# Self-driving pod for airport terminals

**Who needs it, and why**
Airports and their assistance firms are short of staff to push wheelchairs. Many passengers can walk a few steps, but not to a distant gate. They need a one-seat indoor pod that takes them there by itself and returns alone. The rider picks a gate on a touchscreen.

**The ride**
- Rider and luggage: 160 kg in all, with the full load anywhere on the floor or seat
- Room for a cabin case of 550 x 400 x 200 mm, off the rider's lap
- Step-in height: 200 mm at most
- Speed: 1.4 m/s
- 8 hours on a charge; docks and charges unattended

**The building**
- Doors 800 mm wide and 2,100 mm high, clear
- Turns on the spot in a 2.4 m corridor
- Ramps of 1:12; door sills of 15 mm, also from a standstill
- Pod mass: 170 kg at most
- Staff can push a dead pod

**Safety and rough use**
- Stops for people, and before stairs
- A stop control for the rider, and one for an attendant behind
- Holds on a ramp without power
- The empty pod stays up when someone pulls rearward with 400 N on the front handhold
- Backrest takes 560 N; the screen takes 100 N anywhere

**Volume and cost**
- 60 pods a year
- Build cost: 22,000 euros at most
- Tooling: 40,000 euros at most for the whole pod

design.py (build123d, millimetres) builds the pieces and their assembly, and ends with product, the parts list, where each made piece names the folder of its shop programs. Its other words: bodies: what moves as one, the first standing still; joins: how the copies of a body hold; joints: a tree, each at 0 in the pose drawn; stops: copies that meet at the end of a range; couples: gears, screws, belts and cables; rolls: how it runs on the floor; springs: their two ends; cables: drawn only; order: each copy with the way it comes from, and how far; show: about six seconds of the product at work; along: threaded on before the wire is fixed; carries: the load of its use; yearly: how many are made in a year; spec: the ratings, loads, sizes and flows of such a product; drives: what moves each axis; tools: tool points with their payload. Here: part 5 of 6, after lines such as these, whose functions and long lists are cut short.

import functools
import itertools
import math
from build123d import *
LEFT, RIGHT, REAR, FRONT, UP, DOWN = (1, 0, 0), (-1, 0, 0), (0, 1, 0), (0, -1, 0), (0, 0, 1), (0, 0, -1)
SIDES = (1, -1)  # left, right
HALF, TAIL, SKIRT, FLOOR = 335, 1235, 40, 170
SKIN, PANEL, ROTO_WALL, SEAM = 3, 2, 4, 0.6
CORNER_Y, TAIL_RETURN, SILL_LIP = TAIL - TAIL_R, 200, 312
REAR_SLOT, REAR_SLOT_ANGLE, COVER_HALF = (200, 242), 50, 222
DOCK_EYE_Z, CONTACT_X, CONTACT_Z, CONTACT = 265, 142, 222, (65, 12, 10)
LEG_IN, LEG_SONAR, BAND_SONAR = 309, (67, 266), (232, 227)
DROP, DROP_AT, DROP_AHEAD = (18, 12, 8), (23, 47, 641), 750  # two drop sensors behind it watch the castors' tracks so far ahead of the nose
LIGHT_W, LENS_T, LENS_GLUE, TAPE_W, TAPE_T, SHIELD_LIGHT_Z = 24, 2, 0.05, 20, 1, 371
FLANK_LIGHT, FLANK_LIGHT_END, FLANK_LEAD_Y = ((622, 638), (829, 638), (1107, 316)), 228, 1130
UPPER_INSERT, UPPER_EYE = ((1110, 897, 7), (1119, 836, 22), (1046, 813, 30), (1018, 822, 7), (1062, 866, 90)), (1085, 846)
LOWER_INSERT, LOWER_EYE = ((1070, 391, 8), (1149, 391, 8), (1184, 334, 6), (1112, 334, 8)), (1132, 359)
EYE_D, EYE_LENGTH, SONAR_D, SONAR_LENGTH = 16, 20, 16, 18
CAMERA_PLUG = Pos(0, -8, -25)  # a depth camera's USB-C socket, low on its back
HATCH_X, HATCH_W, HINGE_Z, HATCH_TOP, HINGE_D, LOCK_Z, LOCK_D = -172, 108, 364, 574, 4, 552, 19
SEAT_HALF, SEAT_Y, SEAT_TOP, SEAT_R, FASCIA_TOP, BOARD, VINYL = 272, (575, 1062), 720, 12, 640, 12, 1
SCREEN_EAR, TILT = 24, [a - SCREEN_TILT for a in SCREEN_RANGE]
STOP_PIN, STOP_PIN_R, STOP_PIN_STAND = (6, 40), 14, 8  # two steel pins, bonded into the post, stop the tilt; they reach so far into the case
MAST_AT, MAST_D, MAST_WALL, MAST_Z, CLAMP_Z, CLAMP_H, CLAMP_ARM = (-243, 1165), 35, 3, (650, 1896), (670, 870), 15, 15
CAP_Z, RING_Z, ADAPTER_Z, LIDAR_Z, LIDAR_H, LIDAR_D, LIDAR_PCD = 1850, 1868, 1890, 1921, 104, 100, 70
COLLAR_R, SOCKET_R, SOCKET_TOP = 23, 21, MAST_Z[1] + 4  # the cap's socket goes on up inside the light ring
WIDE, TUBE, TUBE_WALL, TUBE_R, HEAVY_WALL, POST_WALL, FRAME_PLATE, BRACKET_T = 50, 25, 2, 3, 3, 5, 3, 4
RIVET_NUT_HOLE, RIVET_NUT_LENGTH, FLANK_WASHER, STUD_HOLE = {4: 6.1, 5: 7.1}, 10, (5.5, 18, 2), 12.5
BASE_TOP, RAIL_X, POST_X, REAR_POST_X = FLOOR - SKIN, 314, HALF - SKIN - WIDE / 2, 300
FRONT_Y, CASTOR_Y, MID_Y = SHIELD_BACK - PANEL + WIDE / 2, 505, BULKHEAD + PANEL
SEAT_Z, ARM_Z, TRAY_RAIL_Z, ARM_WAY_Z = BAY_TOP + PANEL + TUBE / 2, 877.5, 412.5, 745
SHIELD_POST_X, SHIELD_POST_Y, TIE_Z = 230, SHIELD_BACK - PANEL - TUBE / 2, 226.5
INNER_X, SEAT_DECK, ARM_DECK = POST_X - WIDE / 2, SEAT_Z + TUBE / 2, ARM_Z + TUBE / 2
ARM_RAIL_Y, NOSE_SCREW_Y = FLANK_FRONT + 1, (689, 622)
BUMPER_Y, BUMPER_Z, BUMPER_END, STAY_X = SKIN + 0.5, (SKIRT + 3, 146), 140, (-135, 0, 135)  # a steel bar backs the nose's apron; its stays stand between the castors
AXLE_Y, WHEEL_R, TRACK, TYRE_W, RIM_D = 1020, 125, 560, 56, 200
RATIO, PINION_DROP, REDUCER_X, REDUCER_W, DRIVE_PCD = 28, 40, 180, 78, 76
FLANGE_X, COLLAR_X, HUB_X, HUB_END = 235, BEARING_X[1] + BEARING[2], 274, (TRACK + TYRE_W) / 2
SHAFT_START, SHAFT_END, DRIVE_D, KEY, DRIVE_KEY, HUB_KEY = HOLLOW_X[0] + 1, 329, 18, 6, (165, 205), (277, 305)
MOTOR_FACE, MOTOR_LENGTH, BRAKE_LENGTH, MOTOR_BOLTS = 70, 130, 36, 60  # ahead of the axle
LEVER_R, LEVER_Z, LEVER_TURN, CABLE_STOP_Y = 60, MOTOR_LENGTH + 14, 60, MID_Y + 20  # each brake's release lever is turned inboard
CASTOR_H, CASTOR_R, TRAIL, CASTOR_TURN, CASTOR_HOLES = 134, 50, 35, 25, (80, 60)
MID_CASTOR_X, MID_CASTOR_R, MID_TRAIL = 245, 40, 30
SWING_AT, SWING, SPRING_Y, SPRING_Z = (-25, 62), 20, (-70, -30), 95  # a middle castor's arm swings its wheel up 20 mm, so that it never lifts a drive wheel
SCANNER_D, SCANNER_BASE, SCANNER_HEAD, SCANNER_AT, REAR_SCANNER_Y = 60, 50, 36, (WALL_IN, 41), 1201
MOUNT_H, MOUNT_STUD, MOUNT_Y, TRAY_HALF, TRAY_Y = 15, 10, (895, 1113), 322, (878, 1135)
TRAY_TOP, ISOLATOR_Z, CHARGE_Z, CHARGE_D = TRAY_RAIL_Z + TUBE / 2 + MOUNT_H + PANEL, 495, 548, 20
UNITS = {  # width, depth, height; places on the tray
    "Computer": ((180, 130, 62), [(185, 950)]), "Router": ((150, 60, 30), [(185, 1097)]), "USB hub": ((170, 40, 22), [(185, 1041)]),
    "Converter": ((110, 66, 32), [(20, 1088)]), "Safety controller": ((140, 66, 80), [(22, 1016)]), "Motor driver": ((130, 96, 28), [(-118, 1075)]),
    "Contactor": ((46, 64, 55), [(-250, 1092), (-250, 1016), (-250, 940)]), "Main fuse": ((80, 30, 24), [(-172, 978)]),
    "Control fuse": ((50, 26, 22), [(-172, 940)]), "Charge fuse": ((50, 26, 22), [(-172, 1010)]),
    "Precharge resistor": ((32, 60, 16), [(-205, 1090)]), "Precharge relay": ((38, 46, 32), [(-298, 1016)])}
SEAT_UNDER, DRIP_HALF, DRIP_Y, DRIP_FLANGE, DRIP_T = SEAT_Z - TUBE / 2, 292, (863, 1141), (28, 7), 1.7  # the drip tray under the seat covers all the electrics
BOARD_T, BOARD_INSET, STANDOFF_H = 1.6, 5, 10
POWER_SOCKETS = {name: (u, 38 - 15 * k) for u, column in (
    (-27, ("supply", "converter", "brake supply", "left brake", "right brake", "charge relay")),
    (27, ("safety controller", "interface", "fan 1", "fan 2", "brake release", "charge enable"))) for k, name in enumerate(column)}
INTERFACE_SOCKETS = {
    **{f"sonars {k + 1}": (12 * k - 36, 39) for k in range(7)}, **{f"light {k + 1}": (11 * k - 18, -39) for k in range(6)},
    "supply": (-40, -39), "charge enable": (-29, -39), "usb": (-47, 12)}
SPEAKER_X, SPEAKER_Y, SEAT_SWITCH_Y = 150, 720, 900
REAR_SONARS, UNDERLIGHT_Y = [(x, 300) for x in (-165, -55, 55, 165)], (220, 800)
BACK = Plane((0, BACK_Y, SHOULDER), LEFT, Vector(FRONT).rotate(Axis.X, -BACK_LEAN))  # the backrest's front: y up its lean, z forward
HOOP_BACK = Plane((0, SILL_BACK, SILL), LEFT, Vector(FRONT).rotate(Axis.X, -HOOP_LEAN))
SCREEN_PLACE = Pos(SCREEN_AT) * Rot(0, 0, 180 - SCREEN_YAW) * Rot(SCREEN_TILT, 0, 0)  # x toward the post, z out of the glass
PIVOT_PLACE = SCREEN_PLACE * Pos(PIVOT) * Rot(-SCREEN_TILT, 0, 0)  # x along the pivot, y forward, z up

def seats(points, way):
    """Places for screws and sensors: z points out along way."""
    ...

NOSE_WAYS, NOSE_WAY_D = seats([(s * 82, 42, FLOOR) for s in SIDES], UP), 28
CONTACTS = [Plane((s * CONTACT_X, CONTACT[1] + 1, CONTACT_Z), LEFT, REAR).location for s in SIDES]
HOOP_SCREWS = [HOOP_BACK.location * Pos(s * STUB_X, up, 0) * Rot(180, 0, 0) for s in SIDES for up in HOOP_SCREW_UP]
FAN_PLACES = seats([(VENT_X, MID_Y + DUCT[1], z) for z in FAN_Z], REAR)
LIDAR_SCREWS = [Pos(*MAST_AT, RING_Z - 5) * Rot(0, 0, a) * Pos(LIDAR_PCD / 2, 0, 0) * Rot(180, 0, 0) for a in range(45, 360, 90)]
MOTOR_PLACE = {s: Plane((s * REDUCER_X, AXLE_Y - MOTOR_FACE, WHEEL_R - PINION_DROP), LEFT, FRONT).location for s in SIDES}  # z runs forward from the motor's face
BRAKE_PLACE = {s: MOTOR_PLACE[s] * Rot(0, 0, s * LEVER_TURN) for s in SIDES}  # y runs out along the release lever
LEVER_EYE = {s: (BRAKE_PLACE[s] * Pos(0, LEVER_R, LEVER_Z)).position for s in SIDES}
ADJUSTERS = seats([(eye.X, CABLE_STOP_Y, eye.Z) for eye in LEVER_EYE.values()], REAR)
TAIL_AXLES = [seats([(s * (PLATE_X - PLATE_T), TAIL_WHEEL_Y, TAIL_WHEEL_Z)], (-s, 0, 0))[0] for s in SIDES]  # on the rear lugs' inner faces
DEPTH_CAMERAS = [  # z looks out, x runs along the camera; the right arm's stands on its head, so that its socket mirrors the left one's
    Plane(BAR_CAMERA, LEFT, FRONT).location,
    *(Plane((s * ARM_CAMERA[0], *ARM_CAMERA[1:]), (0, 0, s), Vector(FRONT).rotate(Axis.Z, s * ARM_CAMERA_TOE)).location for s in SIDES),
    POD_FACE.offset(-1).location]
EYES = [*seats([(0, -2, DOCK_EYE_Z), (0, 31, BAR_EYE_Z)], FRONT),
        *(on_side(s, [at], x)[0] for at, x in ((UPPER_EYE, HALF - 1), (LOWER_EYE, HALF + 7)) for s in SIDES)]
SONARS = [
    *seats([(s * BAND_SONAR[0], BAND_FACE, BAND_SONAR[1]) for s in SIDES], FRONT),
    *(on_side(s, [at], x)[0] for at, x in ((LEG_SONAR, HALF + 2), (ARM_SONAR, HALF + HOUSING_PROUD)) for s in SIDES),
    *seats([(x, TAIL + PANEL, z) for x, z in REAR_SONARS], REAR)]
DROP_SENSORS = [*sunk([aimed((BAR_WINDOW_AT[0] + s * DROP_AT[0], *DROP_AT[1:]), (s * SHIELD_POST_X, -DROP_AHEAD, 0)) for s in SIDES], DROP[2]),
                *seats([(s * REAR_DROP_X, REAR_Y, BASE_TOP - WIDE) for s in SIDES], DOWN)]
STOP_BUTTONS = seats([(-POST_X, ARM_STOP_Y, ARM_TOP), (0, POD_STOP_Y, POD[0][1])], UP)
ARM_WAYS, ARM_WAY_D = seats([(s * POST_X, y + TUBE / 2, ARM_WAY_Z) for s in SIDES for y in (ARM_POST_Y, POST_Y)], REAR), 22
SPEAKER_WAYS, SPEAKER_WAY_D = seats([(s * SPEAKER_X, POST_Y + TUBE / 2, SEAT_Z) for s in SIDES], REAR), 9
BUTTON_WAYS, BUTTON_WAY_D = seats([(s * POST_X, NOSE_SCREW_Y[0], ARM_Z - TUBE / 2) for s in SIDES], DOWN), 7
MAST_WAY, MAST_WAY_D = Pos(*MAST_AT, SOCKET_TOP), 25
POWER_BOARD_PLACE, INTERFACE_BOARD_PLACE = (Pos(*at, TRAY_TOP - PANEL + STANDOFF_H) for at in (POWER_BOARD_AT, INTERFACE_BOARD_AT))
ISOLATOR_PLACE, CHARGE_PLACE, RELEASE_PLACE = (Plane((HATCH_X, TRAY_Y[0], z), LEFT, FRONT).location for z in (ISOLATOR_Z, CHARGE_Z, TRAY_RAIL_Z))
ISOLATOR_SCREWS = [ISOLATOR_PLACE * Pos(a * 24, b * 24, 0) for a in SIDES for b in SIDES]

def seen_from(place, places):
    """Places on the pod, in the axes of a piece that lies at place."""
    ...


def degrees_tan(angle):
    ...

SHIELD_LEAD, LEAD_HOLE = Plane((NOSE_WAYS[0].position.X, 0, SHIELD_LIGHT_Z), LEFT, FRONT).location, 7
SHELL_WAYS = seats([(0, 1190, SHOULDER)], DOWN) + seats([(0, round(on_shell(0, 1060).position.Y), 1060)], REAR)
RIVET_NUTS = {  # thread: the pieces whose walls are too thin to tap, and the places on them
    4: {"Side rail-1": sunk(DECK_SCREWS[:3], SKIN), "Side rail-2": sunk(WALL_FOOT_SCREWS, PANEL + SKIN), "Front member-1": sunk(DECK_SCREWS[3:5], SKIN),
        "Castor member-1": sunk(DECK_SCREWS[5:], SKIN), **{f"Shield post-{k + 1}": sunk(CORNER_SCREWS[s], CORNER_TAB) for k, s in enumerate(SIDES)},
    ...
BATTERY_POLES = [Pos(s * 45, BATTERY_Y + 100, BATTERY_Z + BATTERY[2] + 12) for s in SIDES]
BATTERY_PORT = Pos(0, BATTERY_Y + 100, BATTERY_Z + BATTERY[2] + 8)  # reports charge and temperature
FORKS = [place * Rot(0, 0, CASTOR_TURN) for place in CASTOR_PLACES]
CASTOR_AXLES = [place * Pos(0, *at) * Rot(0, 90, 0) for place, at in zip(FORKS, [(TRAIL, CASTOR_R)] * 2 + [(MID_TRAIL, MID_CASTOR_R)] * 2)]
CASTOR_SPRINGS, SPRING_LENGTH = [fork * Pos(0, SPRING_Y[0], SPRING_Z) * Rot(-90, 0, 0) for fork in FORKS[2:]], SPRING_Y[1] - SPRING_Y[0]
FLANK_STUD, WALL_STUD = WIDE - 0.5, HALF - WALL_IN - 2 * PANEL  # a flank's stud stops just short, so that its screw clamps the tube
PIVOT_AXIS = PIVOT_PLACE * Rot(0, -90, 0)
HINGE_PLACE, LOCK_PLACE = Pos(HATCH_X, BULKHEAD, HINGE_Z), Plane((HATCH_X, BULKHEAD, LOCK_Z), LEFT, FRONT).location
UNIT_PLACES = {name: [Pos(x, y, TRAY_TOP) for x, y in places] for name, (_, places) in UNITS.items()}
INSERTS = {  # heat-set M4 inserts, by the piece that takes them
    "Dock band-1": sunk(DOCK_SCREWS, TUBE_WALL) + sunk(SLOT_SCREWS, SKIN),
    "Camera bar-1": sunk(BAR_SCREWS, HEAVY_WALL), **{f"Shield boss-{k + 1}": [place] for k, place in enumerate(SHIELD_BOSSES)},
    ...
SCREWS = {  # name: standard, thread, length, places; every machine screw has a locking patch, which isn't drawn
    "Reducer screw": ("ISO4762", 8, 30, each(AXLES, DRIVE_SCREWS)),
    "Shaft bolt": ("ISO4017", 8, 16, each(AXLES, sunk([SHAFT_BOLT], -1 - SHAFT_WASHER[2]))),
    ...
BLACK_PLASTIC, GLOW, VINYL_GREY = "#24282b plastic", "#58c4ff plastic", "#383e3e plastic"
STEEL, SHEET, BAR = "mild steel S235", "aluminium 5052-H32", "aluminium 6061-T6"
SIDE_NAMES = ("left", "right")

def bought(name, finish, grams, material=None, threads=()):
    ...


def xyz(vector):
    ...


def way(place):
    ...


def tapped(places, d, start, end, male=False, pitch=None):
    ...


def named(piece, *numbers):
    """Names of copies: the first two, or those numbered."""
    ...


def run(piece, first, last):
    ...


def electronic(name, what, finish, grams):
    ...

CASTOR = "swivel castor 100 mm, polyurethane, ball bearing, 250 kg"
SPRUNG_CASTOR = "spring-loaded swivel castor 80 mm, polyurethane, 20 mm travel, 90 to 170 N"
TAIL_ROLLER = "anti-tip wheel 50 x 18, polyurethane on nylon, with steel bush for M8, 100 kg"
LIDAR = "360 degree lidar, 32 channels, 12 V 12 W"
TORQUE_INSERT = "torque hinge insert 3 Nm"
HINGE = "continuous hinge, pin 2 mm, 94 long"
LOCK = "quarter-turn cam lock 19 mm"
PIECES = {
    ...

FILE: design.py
    "Hub nut": {"bought": "ISO7040 M12"},
    "Castor top": bought(CASTOR, "zinc steel", 330, "steel"),
    "Castor fork": bought(CASTOR, "blackened steel", 320, "steel"),
    "Castor wheel": bought(CASTOR, "black rubber", 260, "PA6"),
    "Sprung top": bought(SPRUNG_CASTOR, "zinc steel", 330, "steel"),
    "Sprung fork": bought(SPRUNG_CASTOR, "blackened steel", 370, "steel"),
    "Sprung arm": bought(SPRUNG_CASTOR, "blackened steel", 130, "steel"),
    "Castor spring": bought(SPRUNG_CASTOR, "blackened steel", 17, "spring steel"),  # wire 2.5, six coils, 52 long when free
    "Sprung wheel": bought(SPRUNG_CASTOR, "black rubber", 170, "PA6"),
    "Tail wheel": bought(TAIL_ROLLER, "black rubber", 34, "PA6"),
    "Tail bush": bought(TAIL_ROLLER, "zinc steel", 9, "steel"),
    "Tail washer": {"bought": "ISO7089 M8"},
    "Tail nut": {"bought": "ISO7040 M8"},
    "Drain tape": bought("die-cut ring 8 x 22 x 1 of closed-cell acrylic bonding tape", "grey rubber", 0.3, "foam"),
    "Drain spigot": bought("flanged hose spigot for a 10 mm hose", "black plastic", 1.5, "ABS"),
    "Drain hose": bought("EPDM hose 10 x 13, 545 long", "black rubber", 34, "rubber"),
    "Seat piping": bought("vinyl piping 3.5 mm, by the metre", VINYL_GREY, 15, "leather"),
    "Underbody light": bought("LED light bar, blue, 24 V 4 W", "#1830ff plastic", 60),
    "Shield tape": bought("potted LED tape 20 x 1, blue, cut and linked at its bends, 24 V 6 W", GLOW, 25),
    **{f"{side.title()} flank tape": bought(f"potted LED tape 20 x 1, blue, cut and linked for the {side} side, 24 V 5 W", GLOW, 24) for side in SIDE_NAMES},
    "Ring light": bought("LED ring, blue, 24 V 2 W", GLOW, 12),
    "Drop sensor": bought("time-of-flight distance sensor with switching output, 2 m, 24 V 0.4 W", "black plastic", 6),
    "Battery": bought("LiFePO4 battery 25.6 V 80 Ah with protection board, thermistor and CAN port", "#2d3f5c plastic", 17500),
    "Scanner": bought("safety laser scanner with two OSSD outputs and Ethernet, 24 V 4 W", "#15171a plastic", 250, None,
                      tapped(seats([(s * 16, 0, 0) for s in SIDES], DOWN), 3, 0, 7)),
    "Depth camera": bought("stereo depth camera, USB 5 V 2 W", "#17122b plastic", 72, None, tapped(seats([(s * 22.5, 0, -25) for s in SIDES], DOWN), 3, 0, 5)),
    "Camera": bought("fisheye camera, USB 5 V 0.8 W", "#101114 plastic", 12),
    "Sonar": bought("ultrasonic sensor, LIN bus, 12 V 0.2 W", "#191b1e plastic", 9),
    "Rubber mount": bought("rubber mount 20 x 15, M5 stud and socket", "black rubber", 14, "steel",
                           tapped([Location()], 5, 0, 8) + tapped([Location()], 5, MOUNT_H, MOUNT_H + MOUNT_STUD, True)),
    # its rubber lies between two steel ends
    **electronic("Computer", "fanless navigation computer with audio amplifier, 12 V 60 W", "dark grey paint", 1700),
    **electronic("Router", "Ethernet switch with Wi-Fi and 5G router, 12 V 8 W", "grey paint", 350),
    **electronic("USB hub", "powered USB 3 hub, 12 ports, 12 V 2 W", "black paint", 140),
    **electronic("Converter", "DC-DC converter 24 V to 12 V 150 W", "aluminium", 380),
    **electronic("Safety controller", "two-channel safety controller with speed monitor, 24 V 5 W", "#e6c018 plastic", 480),
    **electronic("Motor driver", "two-channel DC motor driver 24 V 2 x 50 A", "black paint", 450),
    **electronic("Contactor", "DC contactor 100 A with mirror contact, coil 24 V 2 W", "black plastic", 220),
    **electronic("Precharge resistor", "aluminium-clad resistor 10 ohm 50 W", "aluminium", 50),
    **electronic("Precharge relay", "force-guided relay 8 A, one make and one break contact, coil 24 V 0.7 W", "black plastic", 45),
    **electronic("Main fuse", "fuse holder with 80 A fuse", "black plastic", 70),
    **electronic("Control fuse", "fuse holder with 15 A fuse", "black plastic", 35),
    **electronic("Charge fuse", "fuse holder with 40 A fuse", "black plastic", 35),
    "Release knob": bought("twist-lock pull knob for two Bowden cables, 25 mm stroke", "#e6c018 plastic", 90, "steel", tapped([Location()], 10, 0, 40, True)),
    "Release nut": {"bought": "ISO4035 M10"},
    "Charge socket": bought("three-pole charger socket with drive inhibit, 24 V 16 A", "black plastic", 20, None, tapped([Location()], CHARGE_D, 0, 28, True, 1)),
    "Socket nut": bought("thin nut M20 x 1", "nickel", 4, "brass", tapped([Location()], CHARGE_D, -4, 0, False, 1)),
    "Cable clip": bought("P clip for a 5 mm cable", "black plastic", 1, "PA6"),
    "Clip nut": {"bought": "ISO4032 M3"},
    "Cable lug": bought("right-angle ring terminal M4, 6 mm2", "nickel", 3, "copper"),
    "Isolator": bought("battery isolator switch 48 V 150 A", "red plastic", 180, None, tapped(seen_from(ISOLATOR_PLACE, ISOLATOR_SCREWS), 4, PANEL, 11)),
    "Board standoff": {"bought": f"STANDOFF M3x{STANDOFF_H}"},
    "Speaker": bought("loudspeaker 66 mm 4 ohm 5 W", "black plastic", 90),
    "Seat switch": bought("seat occupancy switch mat 24 V", "black plastic", 25),
    "T nut": bought("pronged T nut M6 x 10", "zinc steel", 4, "steel", tapped([Location()], 6, -1.2, 10)),
    "Stop button": bought("emergency stop button 16 mm, two break contacts, 24 V 3 A", "red plastic", 22, None, tapped([Location()], 16, 0, 28, True, 1)),
    "Button nut": bought("thin nut M16 x 1", "nickel", 3, "brass", tapped([Location()], 16, -3, 0, False, 1)),
    "Flank stud": bought(f"tapped weld stud M5, cut to {FLANK_STUD}", "aluminium", 4.4, SHEET, tapped([Location()], 5, FLANK_STUD - 17, FLANK_STUD)),
    "Wall stud": bought(f"tapped weld stud M5, cut to {WALL_STUD}", "aluminium", 3, SHEET, tapped([Location()], 5, WALL_STUD - 17, WALL_STUD)),
    **{f"{use} grommet": bought(f"sleeve grommet for a {d} mm hole", "black rubber", grams, "rubber")
       for use, d, grams in (("Arm", ARM_WAY_D, 4), ("Speaker", SPEAKER_WAY_D, 1), ("Button", BUTTON_WAY_D, 0.6), ("Mast", MAST_WAY_D, 1.5))},
    "Flank washer": bought("extra large washer ISO 7094 M5", "zinc steel", 3.6, "steel"),
    "Hoop washer": bought("large washer ISO 7093 M5", "zinc steel", 1.5, "steel"),
    **{name: bought(f"rivet nut M{d}, small head, grip {grip}", "zinc steel", grams, "steel", tapped([Location()], d, 0, RIVET_NUT_LENGTH))
       for name, d, grip, grams in (("Small rivet nut", 4, "2 to 4.5", 1.3), ("Large rivet nut", 5, "0.5 to 3", 1.6))},
    "Clinch nut": {"bought": "CLINCH M4"},
    "Lidar case": bought(LIDAR, "#c8c9c6 paint", 850, "aluminium 6061-T6",
                         tapped(seen_from(Pos(*MAST_AT), LIDAR_SCREWS), 4, LIDAR_Z - RING_Z + 5, LIDAR_Z - RING_Z + 15)),
    "Lidar window": bought(LIDAR, "#0c0c10 plastic", 80),
    "Torque sleeve": bought(TORQUE_INSERT, "zinc steel", 44, "steel"),
    "Torque shaft": bought(TORQUE_INSERT, "steel", 68, "steel"),
    "Stop pin": bought(f"hardened dowel pin ISO 8734 {STOP_PIN[0]} x {STOP_PIN[1]}", "steel", 9, "steel"),
    "Display": bought("touch display 10.4 inch, 12 V 8 W", "#23222e plastic", 620),
    "Fan": bought("fan 80 x 25, 24 V 2 W", "black plastic", 85),
    "Fan guard": bought("wire finger guard, 80 mm", "nickel", 14, "steel"),
    "Hinge fixed leaf": bought(HINGE, "aluminium", 6, "aluminium 5052-H32"),
    "Hinge moving leaf": bought(HINGE, "aluminium", 5, "aluminium 5052-H32"),
    "Lock body": bought(LOCK, "nickel", 20, "zinc", tapped([Location()], LOCK_D, 0, 16, True, 1)),
    "Lock plug": bought(LOCK, "nickel", 15, "zinc", tapped(seats([(0, 0, -20)], DOWN), 4, 0, 10)),
    "Lock nut": bought("thin nut M19 x 1", "zinc steel", 3, "steel", tapped([Location()], LOCK_D, -3, 0, False, 1)),
    "Lock cam": bought("offset cam 32 mm for a cam lock", "zinc steel", 14, "steel"),
    "Insert": {"bought": "INSERT M4x8"},
    "Bezel insert": {"bought": "INSERT M3x5"},
    **{name: {"bought": f"{standard} {'M' * (standard != 'TAPPING')}{d}x{length}"} for name, (standard, d, length, _) in SCREWS.items()}}
PIECES["Wheel shaft"]["threads"] = tapped([Location()], 12, -SHAFT_END, -HUB_END, True)


def numbered(piece, hosts):
    """Each copy of an insert or rivet nut, with the piece that takes it and its place."""
    count = itertools.count(1)
    return [(f"{piece}-{next(count)}", host, place) for host, places in hosts.items() for place in places]


HEAT_SET, RIVETED = numbered("Insert", INSERTS), numbered("Small rivet nut", RIVET_NUTS[4]) + numbered("Large rivet nut", RIVET_NUTS[5])


def joined(how, host, *guests):
    return [[guest, host, how] for guest in guests]


def side_joins(k, side):
    """What is welded, pressed and bonded on one side; k is 1 on the left and 2 on the right."""
    one, Side = lambda *pieces: [f"{piece}-{k}" for piece in pieces], side.title()
    two = lambda piece: named(piece, 2 * k - 1, 2 * k)
    welds = {  # MIG fillets
        "Side rail": ["Bumper-1", "Front member-1", "Castor member-1", "Middle member-1", *run("Deck bearer", 1, 3)],
        "Front lug": ["Middle member-1"], "Rear lug": ["Rear member-1"], "Cable stop": ["Middle member-1"], "Castor plate": ["Front member-1"],
        "Shield post": ["Front member-1", "Nose bearer-1", "Shield tie-1", "Shield bar-1", *one("Castor plate", "Shield knee")],
        "Shield knee": ["Shield bar-1"], "Hoop stub": ["Shield bar-1"],
        "Front post": ["Middle member-1", "Bulkhead frame-1", "Seat bearer-2", *one("Side rail")],
        "Rear post": ["Rear member-1"], "Tray rail": one("Front post", "Rear post"), "Seat rail": [*one("Front post", "Rear post"), "Rear bearer-1"],
        "Seat arm": [*one("Front post", "Arm post"), "Seat bearer-1"],
        "Arm rail": [*one("Front post", "Rear post", "Arm post"), "Back bar-1"], "Back post": ["Back bar-1"]}
    flank = f"{Side} flank-1"
    return [
        *(join for piece, others in welds.items() for join in joined("weld", f"{piece}-{k}", *others)), [f"Castor plate-{k + 2}", "Castor member-1", "weld"],
        *joined("press", f"Bearing housing-{k}", *two("Bearing outer ring")), *joined("press", f"Wheel shaft-{k}", *two("Bearing inner ring")),
        one("Tyre", "Wheel hub") + ["glue"], one("Battery pad", "Battery strap") + ["glue"], *joined("glue", "Battery tray-1", *named("Battery pad", k + 2, k + 4)),
        *joined("press", f"Motor rotor-{k}", *one("Reducer pinion", "Brake disc", "Encoder disc")),  # pushed on, and driven by the shaft's flats
        one("Underbody light", "Side rail") + ["glue"], [f"Drop sensor-{k}", "Camera bar-1", "glue"], [f"Drop sensor-{k + 2}", "Rear member-1", "glue"],
        *joined("glue", f"{Side} band corner-1", *named("Sonar", k, k + 2)), [f"Sonar-{k + 4}", f"{Side} sensor housing-1", "glue"],
        *([flank, stud, "weld"] for stud in run("Flank stud", 10 * k - 9, 10 * k)), *joined("press", flank, *run("Clinch nut", 4 * k - 3, 4 * k)),
        *joined("glue", flank, f"{Side} flank tape-1", f"{Side} upper insert-1", f"{Side} lower insert-1", *one("Corner liner")),
        [f"{Side} flank lens-1", f"{Side} flank tape-1", "glue"],
        [f"Camera-{k + 2}", f"{Side} upper insert-1", "glue"], [f"Camera-{k + 4}", f"{Side} lower insert-1", "glue"],
        one("Arm chin", "Seat arm") + ["glue"], [f"Speaker-{k}", "Seat pan-1", "glue"], [f"Mast clamp-{k}", "Mast-1", "clamp"],
        *([sleeve, post, "press"] for sleeve, post in zip(two("Arm grommet"), one("Arm post", "Front post"))), [f"Speaker grommet-{k}", "Seat bearer-2", "press"]]


JOINS = [
    *side_joins(1, "left"), *side_joins(2, "right"),
    *([copy, host, "press"] for copy, host, _ in HEAT_SET), *joined("press", "Screen bezel-1", *run("Bezel insert", 1, 4)),  # knurled, and melted in
    *([copy, host, "crimp"] for copy, host, _ in RIVETED), *joined("press", "Electronics tray-1", *run("Board standoff", 1, 8)),
    ["Screen stub-1", "Arm rail-2", "weld"], ["Release bar-1", "Tray rail-2", "weld"], ["Button grommet-1", "Arm rail-2", "press"],
    *(join for stay in run("Bumper stay", 1, len(STAY_X)) for join in joined("weld", stay, "Bumper-1", "Nose bearer-1", "Front member-1")),
    *joined("glue", "Drain tape-1", "Drip tray-1", "Drain spigot-1"), ["Drain hose-1", "Drain spigot-1", "press"],
    ["Panel window-1", "Shield panel-1", "glue"], ["Seat piping-1", "Seat cover-1", "sew"],
    ["Wall rail-1", "Seat arm-2", "weld"], *(["Wall skin-1", stud, "weld"] for stud in run("Wall stud", 1, 6)),
    *joined("press", "Seat board-1", *run("T nut", 1, 4)), *joined("press", "Back board-1", *run("T nut", 5, 10)),  # held by prongs, which aren't drawn
    *joined("glue", "Shield skin-1", "Shield tape-1", *run("Shield boss", 1, 4)), *joined("glue", "Rear cover-1", "Slot liner-1", *run("Sonar", 7, 10)),
    *joined("glue", "Seat board-1", "Seat switch-1", "Seat foam-1", "Seat cover-1"),
    *joined("glue", "Back board-1", "Back foam-1", "Back cover middle-1", "Back cover left-1", "Back cover right-1"),
    *joined("sew", "Back cover middle-1", "Back cover left-1", "Back cover right-1"),
    *joined("glue", "Service panel-1", "Panel pull-1", "Hinge fixed leaf-1"), *joined("glue", "Hatch-1", "Hatch pull-1", "Hinge moving leaf-1"),
    ["Panel pull-2", "Bulkhead-1", "glue"], ["Shield tape-1", "Shield lens-1", "glue"], ["Mat-1", "Deck-1", "glue"], ["Ring light-1", "Mast cap-1", "glue"],
    ["Camera-1", "Dock band-1", "glue"], *joined("glue", "Camera bar-1", "Camera-2", "Drop window-1"),
    ["Mast grommet-1", "Mast cap-1", "press"], ["Torque sleeve-1", "Screen post-1", "glue"], ["Torque shaft-1", "Screen case-1", "glue"],
    *joined("glue", "Screen post-1", *named("Stop pin"))]


def put(names, source=UP, travel=60):
    return {"put": names.split(", ") if isinstance(names, str) else names, "from": xyz(source), "travel": travel}


def carry(names, *moves):
    """Comes in by several straight moves, listed from its place outward."""
    return {"put": names.split(", ") if isinstance(names, str) else names, "path": [xyz(move) for move in moves]}


def fit(piece, places, first=1, travel=40, *moves):
    """One step for each way that these copies come from; moves lead on from there to the outside."""
    ways = {}
    for k, place in enumerate(places):
        ways.setdefault(tuple(way(place)), []).append(f"{piece}-{first + k}")
    return [carry(names, Vector(source) * travel, *moves) if moves else put(names, source, travel) for source, names in ways.items()]


def drive(name, first=1, last=None, *moves):
    _, _, length, places = SCREWS[name]
    return fit(name, places[first - 1:last], first, length + 4, *moves)


def group(name, first, *steps):
    """Built aside, on its first piece; the inserts and rivet nuts of that piece go in first."""
    ways = {}
    for copy, host, place in HEAT_SET + RIVETED:
        if host == first:
            ways.setdefault(tuple(way(place)), []).append(copy)
    return {"group": name, "steps": [{"put": first.split(", ")}, *(put(names, source, 16) for source, names in ways.items()), *steps]}


def tubes(names, source=UP):
    """Into the welding jig, each with its rivet nuts set."""
    hosts = {host for _, host, _ in RIVETED}
    return [step for name in names.split(", ") for step in ((group(name.lower(), name), put("@" + name.lower(), source)) if name in hosts else (put(name, source),))]


def depth_camera(k):
    return [*fit("Depth camera", DEPTH_CAMERAS[k - 1:k], k, 50), *drive("Camera screw", 2 * k - 1, 2 * k)]


def drive_steps(k, s, side):
    """A drive is built aside on its plate, and goes up into the frame whole, as it comes down for a new tyre."""
    out, inward, one = (s, 0, 0), (-s, 0, 0), lambda *pieces: [f"{piece}-{k}" for piece in pieces]
    bearing = lambda n: [f"Bearing outer ring-{n}", f"Bearing inner ring-{n}"]
    return [
        group(f"{side} gearmotor", ", ".join(one("Reducer case", "Reducer pinion", "Reducer output")), put(one("Motor case", "Motor rotor"), FRONT),
              *drive("Motor screw", 4 * k - 3, 4 * k),
              put(one("Brake body", "Brake disc"), FRONT, 70), *drive("Brake screw", 3 * k - 2, 3 * k), put(one("Encoder body", "Encoder disc"), FRONT),
              *drive("Encoder screw", 2 * k - 1, 2 * k)),
        group(f"{side} carrier", f"Bearing housing-{k}", put(bearing(2 * k - 1), inward, 30), put(one("Bearing spacer"), out), put(bearing(2 * k), out, 30),
              put(one("Wheel shaft"), out, 160), put(one("Shaft shim"), inward, 100), put(one("Drive key", "Hub key"), UP, 20)),
        group(f"{side} wheel", f"Wheel hub-{k}", put(one("Tyre"), out, 70)),
        group(f"{side} drive", f"Drive plate-{k}", put(f"@{side} gearmotor", inward), put(f"@{side} carrier", out, 200), *drive("Reducer screw", 4 * k - 3, 4 * k),
              put(one("Shaft washer"), inward, 20), *drive("Shaft bolt", k, k), put(f"@{side} wheel", out, 100), put(one("Hub washer"), out), put(one("Hub nut"), out)),
        put(f"@{side} drive", DOWN, 260), *drive("Plate bolt", 4 * k - 3, 4 * k), put(one("Cable adjuster"), REAR, 30),
        put(one("Tail wheel", "Tail bush"), inward, 30), put(one("Tail washer"), inward, 20), *drive("Tail bolt", k, k), put(one("Tail nut"), out, 20),
        put(one("Castor top", "Castor fork", "Castor wheel"), DOWN, 150),
        put(one("Sprung top", "Sprung fork", "Sprung arm", "Castor spring", "Sprung wheel"), DOWN, 150),
        *(step for n, a in zip((-3, -1, 5, 7), SIDES * 2) for step in drive("Castor bolt", 4 * k + n, 4 * k + n + 1, (a * 8, a * 10, 0), (0, 0, -150)))]


def corner_steps(k, s, side):
    return [
        group(f"{side} band corner", f"{side.title()} band corner-1", put(f"Scanner-{k}", DOWN, 100), *drive("Scanner screw", 2 * k - 1, 2 * k),
              put(f"Sonar-{k}", FRONT, 30), put(f"Sonar-{k + 2}", (s, 0, 0), 30)),
        put(f"@{side} band corner", FRONT, 130), *drive("Corner screw", 2 * k - 1, 2 * k, (0, 70, 0), (0, 0, 600))]


def arm_steps(k, s, side):
    out, inward, aside, Side = (s, 0, 0), (-s, 0, 0), (s * 80, 0, 0), side.title()
    nose = [group("arm nose", "Arm nose-1"), put("@arm nose", UP, 100), *drive("Arm screw", 5, 8, (0, 0, -25), aside)] if s > 0 else [
        group("screen post", "Screen post-1", put("Stop button-1"), put("Button nut-1", DOWN), put("Cable clip-1", DOWN), *drive("Clip screw"),
              carry("Clip nut-1", (0, 10, 0), (0, 0, -60))),
        put("@screen post", UP, 180), *drive("Column screw"), *drive("Arm screw", 9, 10, (0, 0, -25), aside)]
    return [
        group(f"{side} arm cap", f"Arm cap-{k}"), put(f"@{side} arm cap", UP), *drive("Arm screw", 2 * k - 1, 2 * k, (0, 0, -25), aside),
        put(f"Arm panel-{k}", inward), *nose,
        group(f"{side} sensor housing", f"{Side} sensor housing-1", *depth_camera(k + 1), put(f"Sonar-{k + 4}", out, 30)),
        put(f"@{side} sensor housing", FRONT, 100), *drive("Arm screw", 2 * k + 9, 2 * k + 10, (0, 25, 0), aside),
        group(f"{side} flank", f"{Side} flank-1", put(run("Flank stud", 10 * k - 9, 10 * k), inward, 25), put(run("Clinch nut", 4 * k - 3, 4 * k), FRONT, 10),
              put(f"{Side} flank tape-1", out, 120), put(f"{Side} flank lens-1", out, 120), put(f"Corner liner-{k}", inward, 140),
              put(f"{Side} upper insert-1", inward, 30), put(f"{Side} lower insert-1", out, 30), put(named("Camera", k + 2, k + 4), out, 30)),
        put(f"@{side} flank", out, 200), carry(f"Flank washer-{5 * k - 4}", (-s * 35, 0, 0), (0, 0, 400)),
        *drive("Flank screw", 10 * k - 9, 10 * k - 4, (-s * 15, 0, 0), (0, 0, 400)),
        *(step for n, y in ((3, 200), (2, 450), (1, -100), (0, 200))
          for step in (carry(f"Flank washer-{5 * k - n}", (-s * 110, 0, 0), (0, y, 0)), *drive("Flank screw", 10 * k - n, 10 * k - n, (-s * 90, 0, 0), (0, y, 0))))]

HOOP_UP, BACK_UP, BACK_FRONT, SCREEN_FACE = HOOP_BACK.y_dir, BACK.y_dir, BACK.z_dir, Vector(way(SCREEN_PLACE))
UNIT_NAMES = [f"{name}-{k + 1}" for name, places in UNIT_PLACES.items() for k in range(len(places))]
ORDER = [
    *group("base", "Middle member-1")["steps"], *tubes("Side rail-1", LEFT), *tubes("Side rail-2", RIGHT), *tubes("Front member-1, Castor member-1"),
    put(run("Deck bearer", 1, 3)),
    put(named("Front lug"), REAR), put(run("Castor plate", 1, 4) + named("Cable stop"), DOWN),
    *tubes("Shield post-1, Shield post-2, Nose bearer-1"), put("Shield tie-1", FRONT), *tubes("Shield bar-1"), put(named("Shield knee"), REAR), put(named("Hoop stub")),
    put(run("Bumper stay", 1, len(STAY_X)), DOWN), put("Bumper-1", FRONT, 160),
    *tubes("Front post-1, Front post-2"), put("Bulkhead frame-1", FRONT), put("Seat bearer-2"),
    *tubes("Tray rail-1, Seat rail-1", LEFT), *tubes("Tray rail-2, Seat rail-2", RIGHT), put("Release bar-1", LEFT),
    *tubes("Rear post-1, Rear post-2", REAR), *tubes("Rear member-1", REAR), put(named("Rear lug"), FRONT),
    *tubes("Seat arm-1, Seat arm-2", FRONT), *tubes("Wall rail-1", RIGHT), *tubes("Seat bearer-1, Rear bearer-1"), put(named("Arm post")),
    put(named("Arm rail")), *tubes("Screen stub-1"), put("Back bar-1"), put(named("Back post")),
    *(carry(named("Arm grommet", k, k + 1), (0, 40, 0), (s * 80, 0, 0)) for k, s in zip((1, 3), SIDES)), carry(named("Speaker grommet"), (0, 40, 0), (0, 0, 400)),
    carry("Button grommet-1", (0, 0, -35), (-80, 0, 0)), put("Release knob-1", FRONT), put("Release nut-1", REAR),
    *drive_steps(1, 1, "left"), *drive_steps(2, -1, "right"), put(named("Underbody light") + named("Drop sensor", 3, 4), DOWN),
    carry("Deck-1", (0, 0, 0.3), (0, -2, 0), (0, 0, 140), (720, 0, 0)), *drive("Deck screw"), put("Nose-1", FRONT, 120), *drive("Nose screw"),
    group("dock band", "Dock band-1", put(named("Charging contact") + ["Camera-1"], FRONT, 30), *drive("Contact screw"), put(named("Cable lug"), REAR, 20),
          *drive("Terminal screw")), put("@dock band", FRONT, 80), *drive("Band screw", 1, 2, (0, 70, 0), (0, 0, 600)),
    *corner_steps(1, 1, "left"), *corner_steps(2, -1, "right"), put("Slot panel-1", FRONT), *drive("Slot screw", 1, 4, (0, -30, 0)),
    group("shield", "Shield skin-1", put("Shield tape-1", FRONT, 100), put("Shield lens-1", FRONT, 100)), put("@shield", FRONT, 150),
    *(step for k, s in enumerate((1, 1, -1, -1), 1) for step in (group(f"boss {k}", f"Shield boss-{k}"), carry(f"@boss {k}", (0, 30, 0), (s * 80, 0, 0)))),
    group("camera bar", "Camera bar-1", *depth_camera(1), put("Camera-2", FRONT, 30), *fit("Drop sensor", DROP_SENSORS[:2], 1, 60), put("Drop window-1", FRONT, 30)),
    put("@camera bar", FRONT, 80), *drive("Band screw", 3, 4),
    put("Hoop-1", HOOP_UP, 190), *fit("Hoop washer", HOOP_SCREWS), *drive("Hoop screw"),
    group("shield panel", "Shield panel-1", put("Panel window-1", FRONT, 20)), carry("@shield panel", (0, 28, 0), (700, 0, 0)),
    *drive("Shield screw", 1, 6, (0, 120, 0), (0, 0, 800)), *drive("Boss screw"),
    group("drip tray", "Drip tray-1", put("Drain tape-1", DOWN, 20), put("Drain spigot-1", DOWN, 20)), carry("@drip tray", (0, 0, -5), (700, 0, 0)),
    *drive("Drip screw", 1, 2, (100, 0, 0)), *drive("Drip screw", 3, 4, (-100, 0, 0)), put(run("Rubber mount", 1, 4), UP, 20),
    group("electronics", "Electronics tray-1", put(run("Board standoff", 1, 8), DOWN, 15), put("Isolator-1", REAR, 40), put("Charge socket-1", FRONT),
          put("Socket nut-1", REAR), put(UNIT_NAMES, UP, 100), *drive("Unit screw"), put("Power board-1, Interface board-1", UP, 100), *drive("Board screw")),
    carry("@electronics", (0, 0, 4), (0, 10, 0), (700, 0, 0)), *drive("Tray screw", 1, 2, (100, 0, 0)), *drive("Tray screw", 3, 4, (-100, 0, 0)),
    carry("Drain hose-1", (0, 0, -22), (0, 200, 0)), put(named("Mast clamp"), REAR), *drive("Clamp screw"),
    group("bulkhead", "Bulkhead-1", put("Panel pull-2", FRONT, 20)), put("@bulkhead", FRONT, 100), put("Jamb-1", LEFT), put("Jamb-2", RIGHT),
    *drive("Jamb screw"), *drive("Bulkhead screw", 1, 16),
    group("seat pan", "Seat pan-1", put(named("Speaker"))), carry("@seat pan", (0, -5, 0), (0, 0, -60), (0, -60, 0)), put("Gusset-1", LEFT),
    put("Gusset-2", RIGHT), put(named("Arm chin"), FRONT), *drive("Trim screw", 4, 4, (0, -40, 0)), *drive("Trim screw", 5, 5, (0, -40, 0)),
    *drive("Pan screw"), put("Wall liner-1", LEFT, 700), *drive("Liner screw"), *drive("Trim screw", 1, 3, (-60, 0, 0)),
    *arm_steps(1, 1, "left"), *arm_steps(2, -1, "right"),
    group("wall skin", "Wall skin-1", put(run("Wall stud", 1, 6), LEFT, 35)), put("@wall skin", RIGHT), *drive("Wall screw"),
    group("back shell", "Back shell-1"), put("@back shell", BACK_UP, 320), carry("Back panel-1", BACK_FRONT * 40, (0, 0, 650)), *drive("Back screw"),
    *drive("Rim screw"),
    group("seat", "Seat board-1", put(run("T nut", 1, 4) + ["Seat switch-1"], UP, 20), put("Seat foam-1"), put("Seat cover-1", UP, 100), put("Seat piping-1")),
    put("@seat", UP, 350),
    *(step for k, s in enumerate(SIDES * 2, 1) for step in drive("Seat screw", k, k, (0, 0, -46), (-s * 60, 0, -25), (0, -100, 0))),
    group("back cushion", "Back board-1", put(run("T nut", 5, 10), BACK_FRONT, 20), put("Back foam-1", BACK_FRONT),
          *(put(f"Back cover {part}-1", BACK_FRONT, 130) for part in ("middle", "left", "right"))),
    put("@back cushion", BACK_FRONT, 150), *drive("Cushion screw", 1, 4), *drive("Cushion screw", 5, 6, -BACK_FRONT * 120),
    group("rear pod", "Rear pod-1", *depth_camera(4), put("Stop button-2"), carry("Button nut-2", (0, 0, -30), (0, -100, 0))), put("@rear pod", REAR, 120),
    *drive("Pod screw"),
    put("Mast-1", UP, 650), *drive("Mast screw", 1, 2, (100, 0, 0), (0, 100, 0)), *drive("Pinch screw", 1, 2, (60, 0, 0), (0, 100, 0)),
    group("mast head", "Mast cap-1", put("Mast grommet-1"), put("Ring light-1"), put("Light ring-1"), put("Lidar adapter-1"),
          put("Lidar case-1, Lidar window-1"), *drive("Lidar screw")), put("@mast head", UP, 80), *drive("Head screw"), *drive("Mast set screw"),
    put(named("Stop pin"), way(PIVOT_AXIS)), put("Torque sleeve-1, Torque shaft-1", way(PIVOT_AXIS)),
    group("bezel", "Screen bezel-1", put(run("Bezel insert", 1, 4), -SCREEN_FACE, 10)),
    group("screen", "Screen case-1", put("Display-1", SCREEN_FACE), put("@bezel", SCREEN_FACE), *drive("Screen screw")), put("@screen", way(PIVOT_AXIS), 60),
    *(group(f"strap {k}", f"Battery strap-{k}", put(f"Battery pad-{k}", DOWN, 130)) for k in (1, 2)),
    group("battery", "Battery tray-1", put(run("Battery pad", 3, 6), UP, 120), put("Battery-1", UP, 180),
          put("@strap 1", UP, 130), put("@strap 2", UP, 130)),
    carry("@battery", (0, 0, 115), (0, 420, 0)), *drive("Battery screw", 1, 4, (0, 0, 115), (0, 420, 0)),  # late, as it is changed: through the rear cover's opening
    group("fan duct", "Fan duct-1", put("Filter-1", FRONT), put(named("Fan"), REAR), put(named("Fan guard"), REAR), *drive("Fan screw")),
    group("hatch", "Hatch-1", put("Hatch pull-1", FRONT), put("Lock body-1, Lock plug-1", FRONT), put("Lock nut-1", REAR)),
    group("service panel", "Service panel-1", put("Panel pull-1", FRONT), put("@fan duct", REAR), *drive("Bulkhead screw", 21, 24),
          put("Hinge fixed leaf-1, Hinge moving leaf-1", REAR), put("@hatch", FRONT), put("Lock cam-1", REAR), *drive("Cam screw")),
    put("@service panel", FRONT, 120), *drive("Bulkhead screw", 17, 20), put("Mat-1"),
    group("slot liner", "Slot liner-1", put("Scanner-3", DOWN, 120), *drive("Scanner screw", 5, 6)),
    group("rear cover", "Rear cover-1", put("@slot liner", FRONT), put(run("Sonar", 7, 10), REAR, 30)), put("@rear cover", REAR, 100), *drive("Cover screw")]

# The nose castors and the drive wheels carry the pod, and the whole deck lies between them; the sprung castors under it follow the floor
BODIES, JOINTS, COUPLES, SPRINGS = {"frame": []}, [], [], []
for _k, (_s, _side) in enumerate(zip(SIDES, SIDE_NAMES), 1):
    _nose_axle, _mid_axle, _spring = CASTOR_AXLES[_k - 1], CASTOR_AXLES[_k + 1], CASTOR_SPRINGS[_k - 1]
    BODIES |= {
        f"{_side} wheel": [f"{piece}-{_k}" for piece in ("Wheel shaft", "Reducer output", "Bearing spacer", "Shaft shim", "Shaft washer", "Shaft bolt",
            "Drive key", "Hub key", "Wheel hub", "Tyre", "Hub washer", "Hub nut")] + named("Bearing inner ring", 2 * _k - 1, 2 * _k),
        f"{_side} rotor": [f"{piece}-{_k}" for piece in ("Motor rotor", "Reducer pinion", "Brake disc", "Encoder disc")],
        f"{_side} castor fork": [f"Castor fork-{_k}"], f"{_side} castor wheel": [f"Castor wheel-{_k}"],
        f"{_side} sprung fork": [f"Sprung fork-{_k}", f"Castor spring-{_k}"], f"{_side} sprung arm": [f"Sprung arm-{_k}"],
        f"{_side} sprung wheel": [f"Sprung wheel-{_k}"], f"{_side} tail wheel": [f"Tail wheel-{_k}"]}
    JOINTS += [{"name": f"{_side} {name}", "type": "hinge", "on": on, "moves": f"{_side} {body}", "at": xyz(at), "axis": xyz(axis),
                **({"range": [0, SWING]} if name == "swing" else {})} for name, on, body, at, axis in (
        ("wheel", "frame", "wheel", (_s * TRACK / 2, AXLE_Y, WHEEL_R), LEFT), ("rotor", "frame", "rotor", MOTOR_PLACE[_s].position, FRONT),
        ("swivel", "frame", "castor fork", (_s * SHIELD_POST_X, FRONT_Y, CASTOR_H - 10), UP),
        ("castor", f"{_side} castor fork", "castor wheel", _nose_axle.position, way(_nose_axle)),
        ("mid swivel", "frame", "sprung fork", (_s * MID_CASTOR_X, CASTOR_Y, CASTOR_H - 10), UP),
        ("swing", f"{_side} sprung fork", "sprung arm", (FORKS[_k + 1] * Pos(0, *SWING_AT)).position, way(_mid_axle)),
        ("mid castor", f"{_side} sprung arm", "sprung wheel", _mid_axle.position, way(_mid_axle)),
        ("tail wheel", "frame", "tail wheel", TAIL_AXLES[_k - 1].position, LEFT))]
    COUPLES.append({"follows": f"{_side} rotor", "drive": f"{_side} wheel", "ratio": RATIO, "between": [f"Reducer pinion-{_k}", f"Reducer output-{_k}"], "unit": True})
    SPRINGS.append({"copy": f"Castor spring-{_k}", "from": [f"{_side} sprung fork", xyz(_spring.position)],
                    "to": [f"{_side} sprung arm", xyz((_spring * Pos(0, 0, SPRING_LENGTH)).position)]})
BODIES |= {
    "screen": ["Screen case-1", "Screen bezel-1", "Display-1", "Torque shaft-1", *run("Bezel insert", 1, 4), *run("Screen screw", 1, 4)],
    "hatch": ["Hatch-1", "Hatch pull-1", "Hinge moving leaf-1", "Lock body-1", "Lock nut-1"], "lock": ["Lock plug-1", "Lock cam-1", "Cam screw-1"]}
HATCH_OPEN = round(180 - math.degrees(math.acos((HINGE_Z - FLOOR) / (HATCH_TOP - HINGE_Z))), 1)  # its edge rests on the deck
JOINTS += [
    {"name": "screen tilt", "type": "hinge", "on": "frame", "moves": "screen", "at": xyz(PIVOT_PLACE.position), "axis": xyz(Plane(PIVOT_PLACE).x_dir),
     "range": TILT, "holds_by": ["Torque sleeve-1", "Torque shaft-1"]},
    {"name": "hatch", "type": "hinge", "on": "frame", "moves": "hatch", "at": xyz(HINGE_PLACE.position), "axis": xyz(LEFT), "range": [0, HATCH_OPEN],
     "after": {"lock": 90}, "holds_by": "hand"},
    {"name": "lock", "type": "hinge", "on": "hatch", "moves": "lock", "at": xyz(LOCK_PLACE.position), "axis": xyz(FRONT), "range": [0, 90],
     "holds_by": ["Lock body-1", "Lock plug-1"]}]


# ---------------------------------------------------------------- wiring
# Rails:
#   25.6 V, 80 A: battery, main fuse, isolator, contactors 1 and 2 in series, motor driver (16 mm2); the driver's minus stud is the star point
#   25.6 V, 2.6 A: precharge across contactor 2, through a 10 ohm resistor and a force-guided relay. A start closes contactor 1, then the relay,
#     and contactor 2 only after 0.4 s, when the driver's capacitors (about 5 mF) are charged; a stop opens all three
#   28 V, 30 A: charging contacts, through contactor 3, which closes once the pod has docked, and a 40 A fuse to the main fuse (6 mm2)
#   28 V, 10 A: charger socket behind the hatch, through the 15 A fuse and the isolator, with no contactor in the way: it charges a flat battery (2.5 mm2)
#   25.6 V, 12 A: isolator, through a 15 A fuse (2.5 mm2), to the power board, fused there for the converter, safety controller, interface board and fans
#   25.6 V, 2 A: safety controller, which feeds the scanners and drop sensors and, through its relay, the power board's brake switch: a stop drops the brakes
#   12 V, 12 A: converter to computer, router and USB hub; the router feeds the lidar over its Ethernet cable
#   12 V and 5 V, 0.4 A: the interface board's regulators, for the sonars and its controller
# Loads and inputs:
#   left and right motor (18 A rated, limited to 30 A): motor driver, channels 1 and 2, 2 x 6 mm2
#   left and right brake (0.4 A): power board, released by the motor driver; their yellow leads have Micro-Fit plugs, which fit no other socket
#   fans: power board; contactor 3: power board, on a Mini-Fit plug of its own, enabled by the interface board over a lead whose three-way XA plugs fit no other socket
#   safety controller, whose outputs hold contactors 1 and 2 and the precharge relay, whatever the computer does: two stop buttons (two break contacts each),
#     seat switch, three scanners (two OSSD each), four drop sensors, two brake release switches, the charger socket's inhibit pole, and both encoders,
#     which it passes on to the motor driver; it trips above 1.5 m/s forward, and above 0.3 m/s in reverse, where the drop sensors lead by 145 mm or more
#   mirror contacts of contactors 1 and 2, and the relay's break contact: safety controller, which starts only if all three have dropped, so a weld shows at once
#   lidar and the scanners' data: router; four depth cameras and six cameras: USB hub; display, speakers and the battery's CAN port: computer
#   ten sonars (seven LIN branches) and six lights: interface board
# A lead that is drawn as one cable has all its cores in one sheath; plugs, lugs on the units and cable ties aren't drawn
# Two Bowden cables run from the release knob behind the hatch to the stops and levers at the brakes; they are listed with the leads
# No lead crosses the battery's way out, which is 115 up and then rearward; its own three are unplugged, and those of the rear cover go with that
RISER_Y, REAR_RISER_Y, UNDER_Z, MOTOR_LEAD_Z, HARNESS_Z = (858, 869), 1185, 131, 126, 552
DESCENT_Y, FRONT_GAP_Y = DRIP_Y[1] + 18, (MID_Y + TUBE + DRIP_Y[0] - DRIP_FLANGE[1]) / 2  # leads from above come down behind the drip tray, or ahead of it
RED, BLACK, GREY, BLUE, YELLOW = (f"{colour} rubber" for colour in ("red", "black", "grey", "blue", "yellow"))
SOCKET_COUNTS = {"Computer": 8, "Router": 7, "USB hub": 13, "Converter": 4, "Safety controller": 13, "Motor driver": 10, "Contactor": 3, "Main fuse": 3,
                 "Control fuse": 3, "Charge fuse": 2, "Precharge resistor": 2, "Precharge relay": 2}  # in a row
FREE_SOCKETS = {
    f"{name}-{k + 1}": [(x + (w - 22) * (n / (SOCKET_COUNTS[name] - 1) - 0.5), y + s * (11 - d / 2), TRAY_TOP + h + 8) for s in SIDES for n in range(SOCKET_COUNTS[name])]
    for name, ((w, d, h), places) in UNITS.items() for k, (x, y) in enumerate(places)}
CABLES = []


def socket(name):
    """The next free socket of a unit, or a board's socket by its name."""
    if ":" not in name:
        return FREE_SOCKETS[name if name[-1].isdigit() else name + "-1"].pop(0)
    board, use = name.split(": ")
    place, sockets = {"power": (POWER_BOARD_PLACE, POWER_SOCKETS), "interface": (INTERFACE_BOARD_PLACE, INTERFACE_SOCKETS)}[board]
    return tuple((place * Pos(*sockets[use], BOARD_T)).position)


def cable(d, finish, *corners, first_on="frame", bend=3.6):
    """Straight runs between corners, with round bends of so many diameters."""
    at = [Vector(corner) for corner in corners]
    runs = [b - a for a, b in zip(at, at[1:])]
    through = [(at[0], runs[0])]
    for k, (before, after) in enumerate(zip(runs, runs[1:]), 1):
        reach = min(bend * d * degrees_tan(before.get_angle(after) / 2), before.length * (0.49 if k > 1 else 0.9),
                    after.length * (0.49 if k < len(runs) - 1 else 0.9))
        through += [(at[k] - before.normalized() * reach, before), (at[k] + after.normalized() * reach, after)]
    through.append((at[-1], runs[-1]))
    CABLES.append({"d": d, "finish": finish,
                   "through": [["frame" if k > 1 else first_on, xyz(point), xyz(heading.normalized())] for k, (point, heading) in enumerate(through)]})


def harness(start, to):
    """Up or down to the harness between the two trays, across, and into a socket; from the side risers and the seat it first runs back past fans and isolator."""
    (x, y, z), end, level = tuple(start), socket(to), HARNESS_Z + 3 * (len(CABLES) % 7)
    if abs(z - HARNESS_Z) < 10:
        return [(*end[:2], z), end]
    back = [(x, TRAY_Y[0] + (70 if x < 0 else 35), level)] if y < TRAY_Y[0] and (abs(x) > 220 or z > SEAT_UNDER) else []
    return [(x, y, level), *back, (*end[:2], level), end]


def lead(d, finish, to, *corners, **words):
    cable(d, finish, *corners, *harness(corners[-1], to), **words)


def twin(to, *corners):
    """A red and a black core, side by side."""
    corners = (*corners, *harness(corners[-1], to))
    for finish, shift in ((RED, 0.8), (BLACK, -0.8)):
        cable(2, finish, *(Vector(at) + Vector(shift, shift, shift) for at in corners))


def link(d, finish, start, to):
    lead(d, finish, to, socket(start))


def behind(place, depth, *beyond):
    """The back of a sensor, and points farther along its axis."""
    return [tuple((place * Pos(0, 0, -depth - more)).position) for more in (0, *beyond)]


def riser(s, n, x, row=0):
    """Up beside the battery from x, and outward, clear of hatch and fans, as the n-th cable of a row in the gap ahead of the tray."""
    return [(s * x, RISER_Y[row], 280), (s * (234 + 6.2 * n), RISER_Y[row], 350)]


def from_nose(s, n, z):
    """From height z down through the nose, as the n-th cable of its hole, and back under the deck."""
    hole, lane, x = NOSE_WAYS[0].position + Vector(9.5, 0).rotate(Axis.Z, 45 * n), 85 + 7 * n, 146 + 7 * n
    return [(s * hole.X, hole.Y, z), *((s * u, y, UNDER_Z) for u, y in ((hole.X, hole.Y), (lane, 180), (lane, 620), (x, 720), (x, RISER_Y[0]))), *riser(s, n, x)]


def along_arm(s, n):
    """Back through the posts of an arm as its n-th cable, and in behind the backrest."""
    x, z = tuple(Vector(POST_X, ARM_WAY_Z) + Vector(6, 0).rotate(Axis.Z, 135 + 90 * n))[:2]
    return [(s * x, 640, z), (s * x, 1108 + 8 * n, z), (s * (150 + 9 * n), 1108 + 8 * n, z), (s * (150 + 9 * n), DESCENT_Y, z)]


ISOLATOR_STUDS = [(HATCH_X + dx, TRAY_Y[0] + PANEL + 40, ISOLATOR_Z + dz) for dx, dz in ((-22, 14), (0, 14), (22, 14))]
POLES = [tuple(pole.position) for pole in BATTERY_POLES]
_fuse = socket("Main fuse")
cable(8, RED, _fuse, (*_fuse[:2], ISOLATOR_STUDS[0][2]), (_fuse[0], *ISOLATOR_STUDS[0][1:]))
for _pole, _finish, _to in ((POLES[1], RED, "Main fuse"), (POLES[0], BLACK, "Motor driver")):
    lead(8, _finish, _to, _pole, (*_pole[:2], 345), (_pole[0], 1165, 345))
lead(4, GREY, "Computer", BATTERY_PORT.position, (0, BATTERY_PORT.position.Y, 345), (0, 1165, 345))
for _x, _d, _finish, _to in ((-5, 4, RED, "Control fuse"), (0, 3, YELLOW, "Safety controller"), (5, 4, BLACK, "Motor driver")):
    lead(_d, _finish, _to, *behind(CHARGE_PLACE * Pos(_x, 0, 0), 28, 18))
for _stud, _d, _to in ((ISOLATOR_STUDS[1], 8, "Contactor-1"), (ISOLATOR_STUDS[2], 4, "Control fuse")):
    lead(_d, RED, _to, _stud, (_stud[0], _stud[1] + 30, _stud[2]))
for _d, _finish, _start, _to in (
        (8, RED, "Contactor-1", "Contactor-2"), (8, RED, "Contactor-2", "Motor driver"), (6, RED, "Contactor-3", "Charge fuse"), (6, RED, "Charge fuse", "Main fuse"),
        (5, RED, "Contactor-1", "Precharge resistor"), (3, RED, "Precharge resistor", "Precharge relay"), (3, RED, "Precharge relay", "Contactor-2"),
        (3, YELLOW, "Safety controller", "Precharge relay"), (3, YELLOW, "Contactor-1", "Safety controller"), (3, YELLOW, "Contactor-2", "Safety controller"),
        (4, RED, "Control fuse", "power: supply"), (4, BLACK, "Motor driver", "power: supply"),
        (3, YELLOW, "Safety controller", "power: brake supply"), (5, RED, "power: converter", "Converter"), (4, RED, "power: safety controller", "Safety controller"),
        (4, RED, "power: interface", "interface: supply"), (3, GREY, "power: charge relay", "Contactor-3"),
        (3, GREY, "power: charge enable", "interface: charge enable"),
        (3, GREY, "Motor driver", "power: brake release"), (3, YELLOW, "Safety controller", "Contactor-1"), (3, YELLOW, "Safety controller", "Contactor-2"),
        (5, RED, "Converter", "Computer"), (4, RED, "Converter", "Router"), (4, RED, "Converter", "USB hub"), (5, BLUE, "Safety controller", "Router"),
        (5, BLUE, "Computer", "Router"),
        (4, GREY, "Computer", "USB hub"), (4, GREY, "Computer", "Motor driver"), (4, GREY, "interface: usb", "USB hub"), (6, GREY, "Safety controller", "Motor driver")):
    link(_d, _finish, _start, _to)

for _k, (_s, _side) in enumerate(zip(SIDES, SIDE_NAMES)):
    _box, _brake, _encoder = ((MOTOR_PLACE[_s] * Pos(*at)).position
                              for at in ((0, 40, 43), (-_s * 12, 33, MOTOR_LENGTH + 24), (_s * 21, 0, MOTOR_LENGTH + BRAKE_LENGTH + 8)))
    lead(9, BLACK, "Motor driver", _box, (_box.X, _box.Y, 175), (_box.X, RISER_Y[1], 225), *riser(_s, 3, REDUCER_X, 1))
    lead(3, YELLOW, f"power: {_side} brake", _brake, (_brake.X, _brake.Y, MOTOR_LEAD_Z), (_brake.X, RISER_Y[1], MOTOR_LEAD_Z), *riser(_s, 1, abs(_brake.X), 1))
    _switch = (BRAKE_PLACE[_s] * Pos(_s * 10, 41, LEVER_Z + 9)).position
    lead(3, YELLOW, "Safety controller", _switch, (_s * 156, _switch.Y, MOTOR_LEAD_Z), (_s * 156, RISER_Y[1], MOTOR_LEAD_Z), *riser(_s, 0, 156, 1))
    lead(4, GREY, "Safety controller", _encoder, (_s * 218, _encoder.Y, _encoder.Z), (_s * 218, _encoder.Y, MOTOR_LEAD_Z), (_s * 200, 800, MOTOR_LEAD_Z),
         (_s * 200, RISER_Y[1], MOTOR_LEAD_Z), *riser(_s, 5, 200, 1))
    _eye, _seat, _knob = LEVER_EYE[_s], (ADJUSTERS[_k] * Pos(0, 0, 18)).position, RELEASE_PLACE.position + Vector(_s * 2.5, 40, 0)
    cable(1.6, "steel", _eye - Vector(0, 4, 0), _seat)
    cable(5, BLACK, _seat, _seat + Vector(0, 45, 0), (_s * 155, 1020, _knob.Z + 6 if _s > 0 else 330), (_knob.X, 1020, _knob.Z), _knob, bend=8)
    _light = Vector(_s * RAIL_X, UNDERLIGHT_Y[1], BASE_TOP - WIDE - 3.5)
    twin(f"interface: light {_k + 1}", _light, (_light.X, RISER_Y[0], _light.Z), (_light.X, RISER_Y[0], 190), (_s * 275, RISER_Y[1], 340))
    _drop, _under = ((DROP_SENSORS[_k] * Pos(0, DROP[1] / 2 + reach, DROP[2] / 2)).position for reach in (0, 16))
    lead(3, YELLOW, "Safety controller", _drop, _under, (_under.X, 80, 622), (_under.X, 80, 560), *from_nose(_s, 7, 420))
    _drop = DROP_SENSORS[_k + 2].position + Vector(0, DROP[1] / 2, -DROP[2] / 2)
    lead(3, YELLOW, "Safety controller", _drop, (_drop.X, REAR_RISER_Y, _drop.Z), (_drop.X, REAR_RISER_Y, 400), (_s * 285, 1203, 400), (_s * 180, 1203, 400))
    _contact = (CONTACTS[_k] * Pos(7, 0, 12)).position
    lead(6, (RED, BLACK)[_k], ("Contactor-3", "Motor driver")[_k], _contact, *from_nose(_s, 1, CONTACT_Z))
    for _n, _z, _finish, _to in ((0, 235, BLUE, "Router"), (6, 229, YELLOW, "Safety controller")):
        lead(5, _finish, _to, (_s * (SCANNER_AT[0] - SCANNER_D / 2), SCANNER_AT[1], _z), *from_nose(_s, _n, _z))
    _band, _leg = behind(SONARS[_k], SONAR_LENGTH, 16), behind(SONARS[_k + 2], SONAR_LENGTH, 30)
    lead(3, GREY, f"interface: sonars {_k + 1}", *_band, *from_nose(_s, 5, BAND_SONAR[1]))
    lead(3, GREY, f"interface: sonars {_k + 3}", *_leg, (_s * 262, 44, LEG_SONAR[1]), *from_nose(_s, 2, LEG_SONAR[1]))
    lead(5, GREY, "USB hub", *behind(DEPTH_CAMERAS[_k + 1] * CAMERA_PLUG, 0, 20), *along_arm(_s, 0))
    _sonar, _arm = behind(SONARS[_k + 4], SONAR_LENGTH, 16), along_arm(_s, 1)
    lead(3, GREY, f"interface: sonars {_k + 5}", *_sonar, (_arm[0][0], _sonar[1][1], _arm[0][2]), *_arm[1:])
    _upper, _lower = behind(EYES[_k + 2], EYE_LENGTH, 18), behind(EYES[_k + 4], EYE_LENGTH, 70)
    lead(4, GREY, "USB hub", *_upper, (_upper[1][0], 1130, UPPER_EYE[1]), (_s * 190, 1130, UPPER_EYE[1]), (_s * 190, DESCENT_Y, UPPER_EYE[1]))
    lead(4, GREY, "USB hub", *_lower, (_s * 230, 1165, LOWER_EYE[1] + 30))
    _tape = (_s * (HALF - 1), FLANK_LEAD_Y, FLANK_LIGHT[-1][1])
    twin(f"interface: light {_k + 3}", _tape, (_s * 205, *_tape[1:]), (_s * 205, CORNER_Y - 9, 360))
    twin("Computer", (_s * SPEAKER_X, SPEAKER_Y + 19, SEAT_Z), (_s * SPEAKER_X, 866, SEAT_Z), (_s * 12, FRONT_GAP_Y, SEAT_Z))
    _fan = FAN_PLACES[_k].position + Vector(-40, 15 + 6 * _k, 0)
    twin(f"power: fan {_k + 1}", _fan, (80 + 8 * _k, _fan.Y, _fan.Z))

lead(4, GREY, "USB hub", *behind(EYES[0], EYE_LENGTH, 18), *from_nose(-1, 4, DOCK_EYE_Z))
_eye, _camera = behind(EYES[1], EYE_LENGTH, 26), (DEPTH_CAMERAS[0] * CAMERA_PLUG).position
lead(4, GREY, "USB hub", *_eye, (0, _eye[1][1], 560), *from_nose(-1, 3, 420))
lead(5, GREY, "USB hub", _camera, (_camera.X, 96, _camera.Z), (_camera.X, 96, 575), *from_nose(1, 3, 420))
twin("interface: light 5", SHIELD_LEAD.position, (SHIELD_LEAD.position.X, 20, SHIELD_LIGHT_Z), *from_nose(1, 4, SHIELD_LIGHT_Z))
_rear = [behind(place, SONAR_LENGTH, 14 + 6 * (k % 2)) for k, place in enumerate(SONARS[6:])]
for _a, _b in zip(_rear, _rear[1:]):
    cable(3, GREY, *_a, *_b[::-1])
lead(3, GREY, "interface: sonars 7", *behind(SONARS[6], SONAR_LENGTH, 34))
for _dy, _finish, _to in ((-4, BLUE, "Router"), (4, YELLOW, "Safety controller")):
    lead(5, _finish, _to, *((x, REAR_SCANNER_Y + _dy, REAR_SLOT[1] + SCANNER_BASE / 2) for x in (SCANNER_D / 2, 100)), (135 + _dy, REAR_RISER_Y, 285))
twin("Safety controller", (0, SEAT_SWITCH_Y, SEAT_DECK + BOARD), (0, SEAT_SWITCH_Y, SEAT_Z), (0, FRONT_GAP_Y, SEAT_Z))
lead(7, BLUE, "Router", (MAST_AT[0] - 3, MAST_AT[1], LIDAR_Z))
twin("interface: light 6", *((MAST_AT[0] + r, MAST_AT[1], z) for r, z in ((23.9, RING_Z + 8), (23.9, SOCKET_TOP + 12), (6, SOCKET_TOP + 12))))
_way, _floor = (place.position for place in SHELL_WAYS[::-1])
lead(5, GREY, "USB hub", *behind(DEPTH_CAMERAS[3] * CAMERA_PLUG, 0, 20), _way + Vector(4, 20, 0), (4, _floor.Y, _way.Z))
lead(4, YELLOW, "Safety controller", *behind(STOP_BUTTONS[1], 28, 20), (-4, 1252, 1110), (-4, 1252, _way.Z), (-4, _floor.Y, _way.Z))
_arm, _y = along_arm(-1, 2), NOSE_SCREW_Y[0]
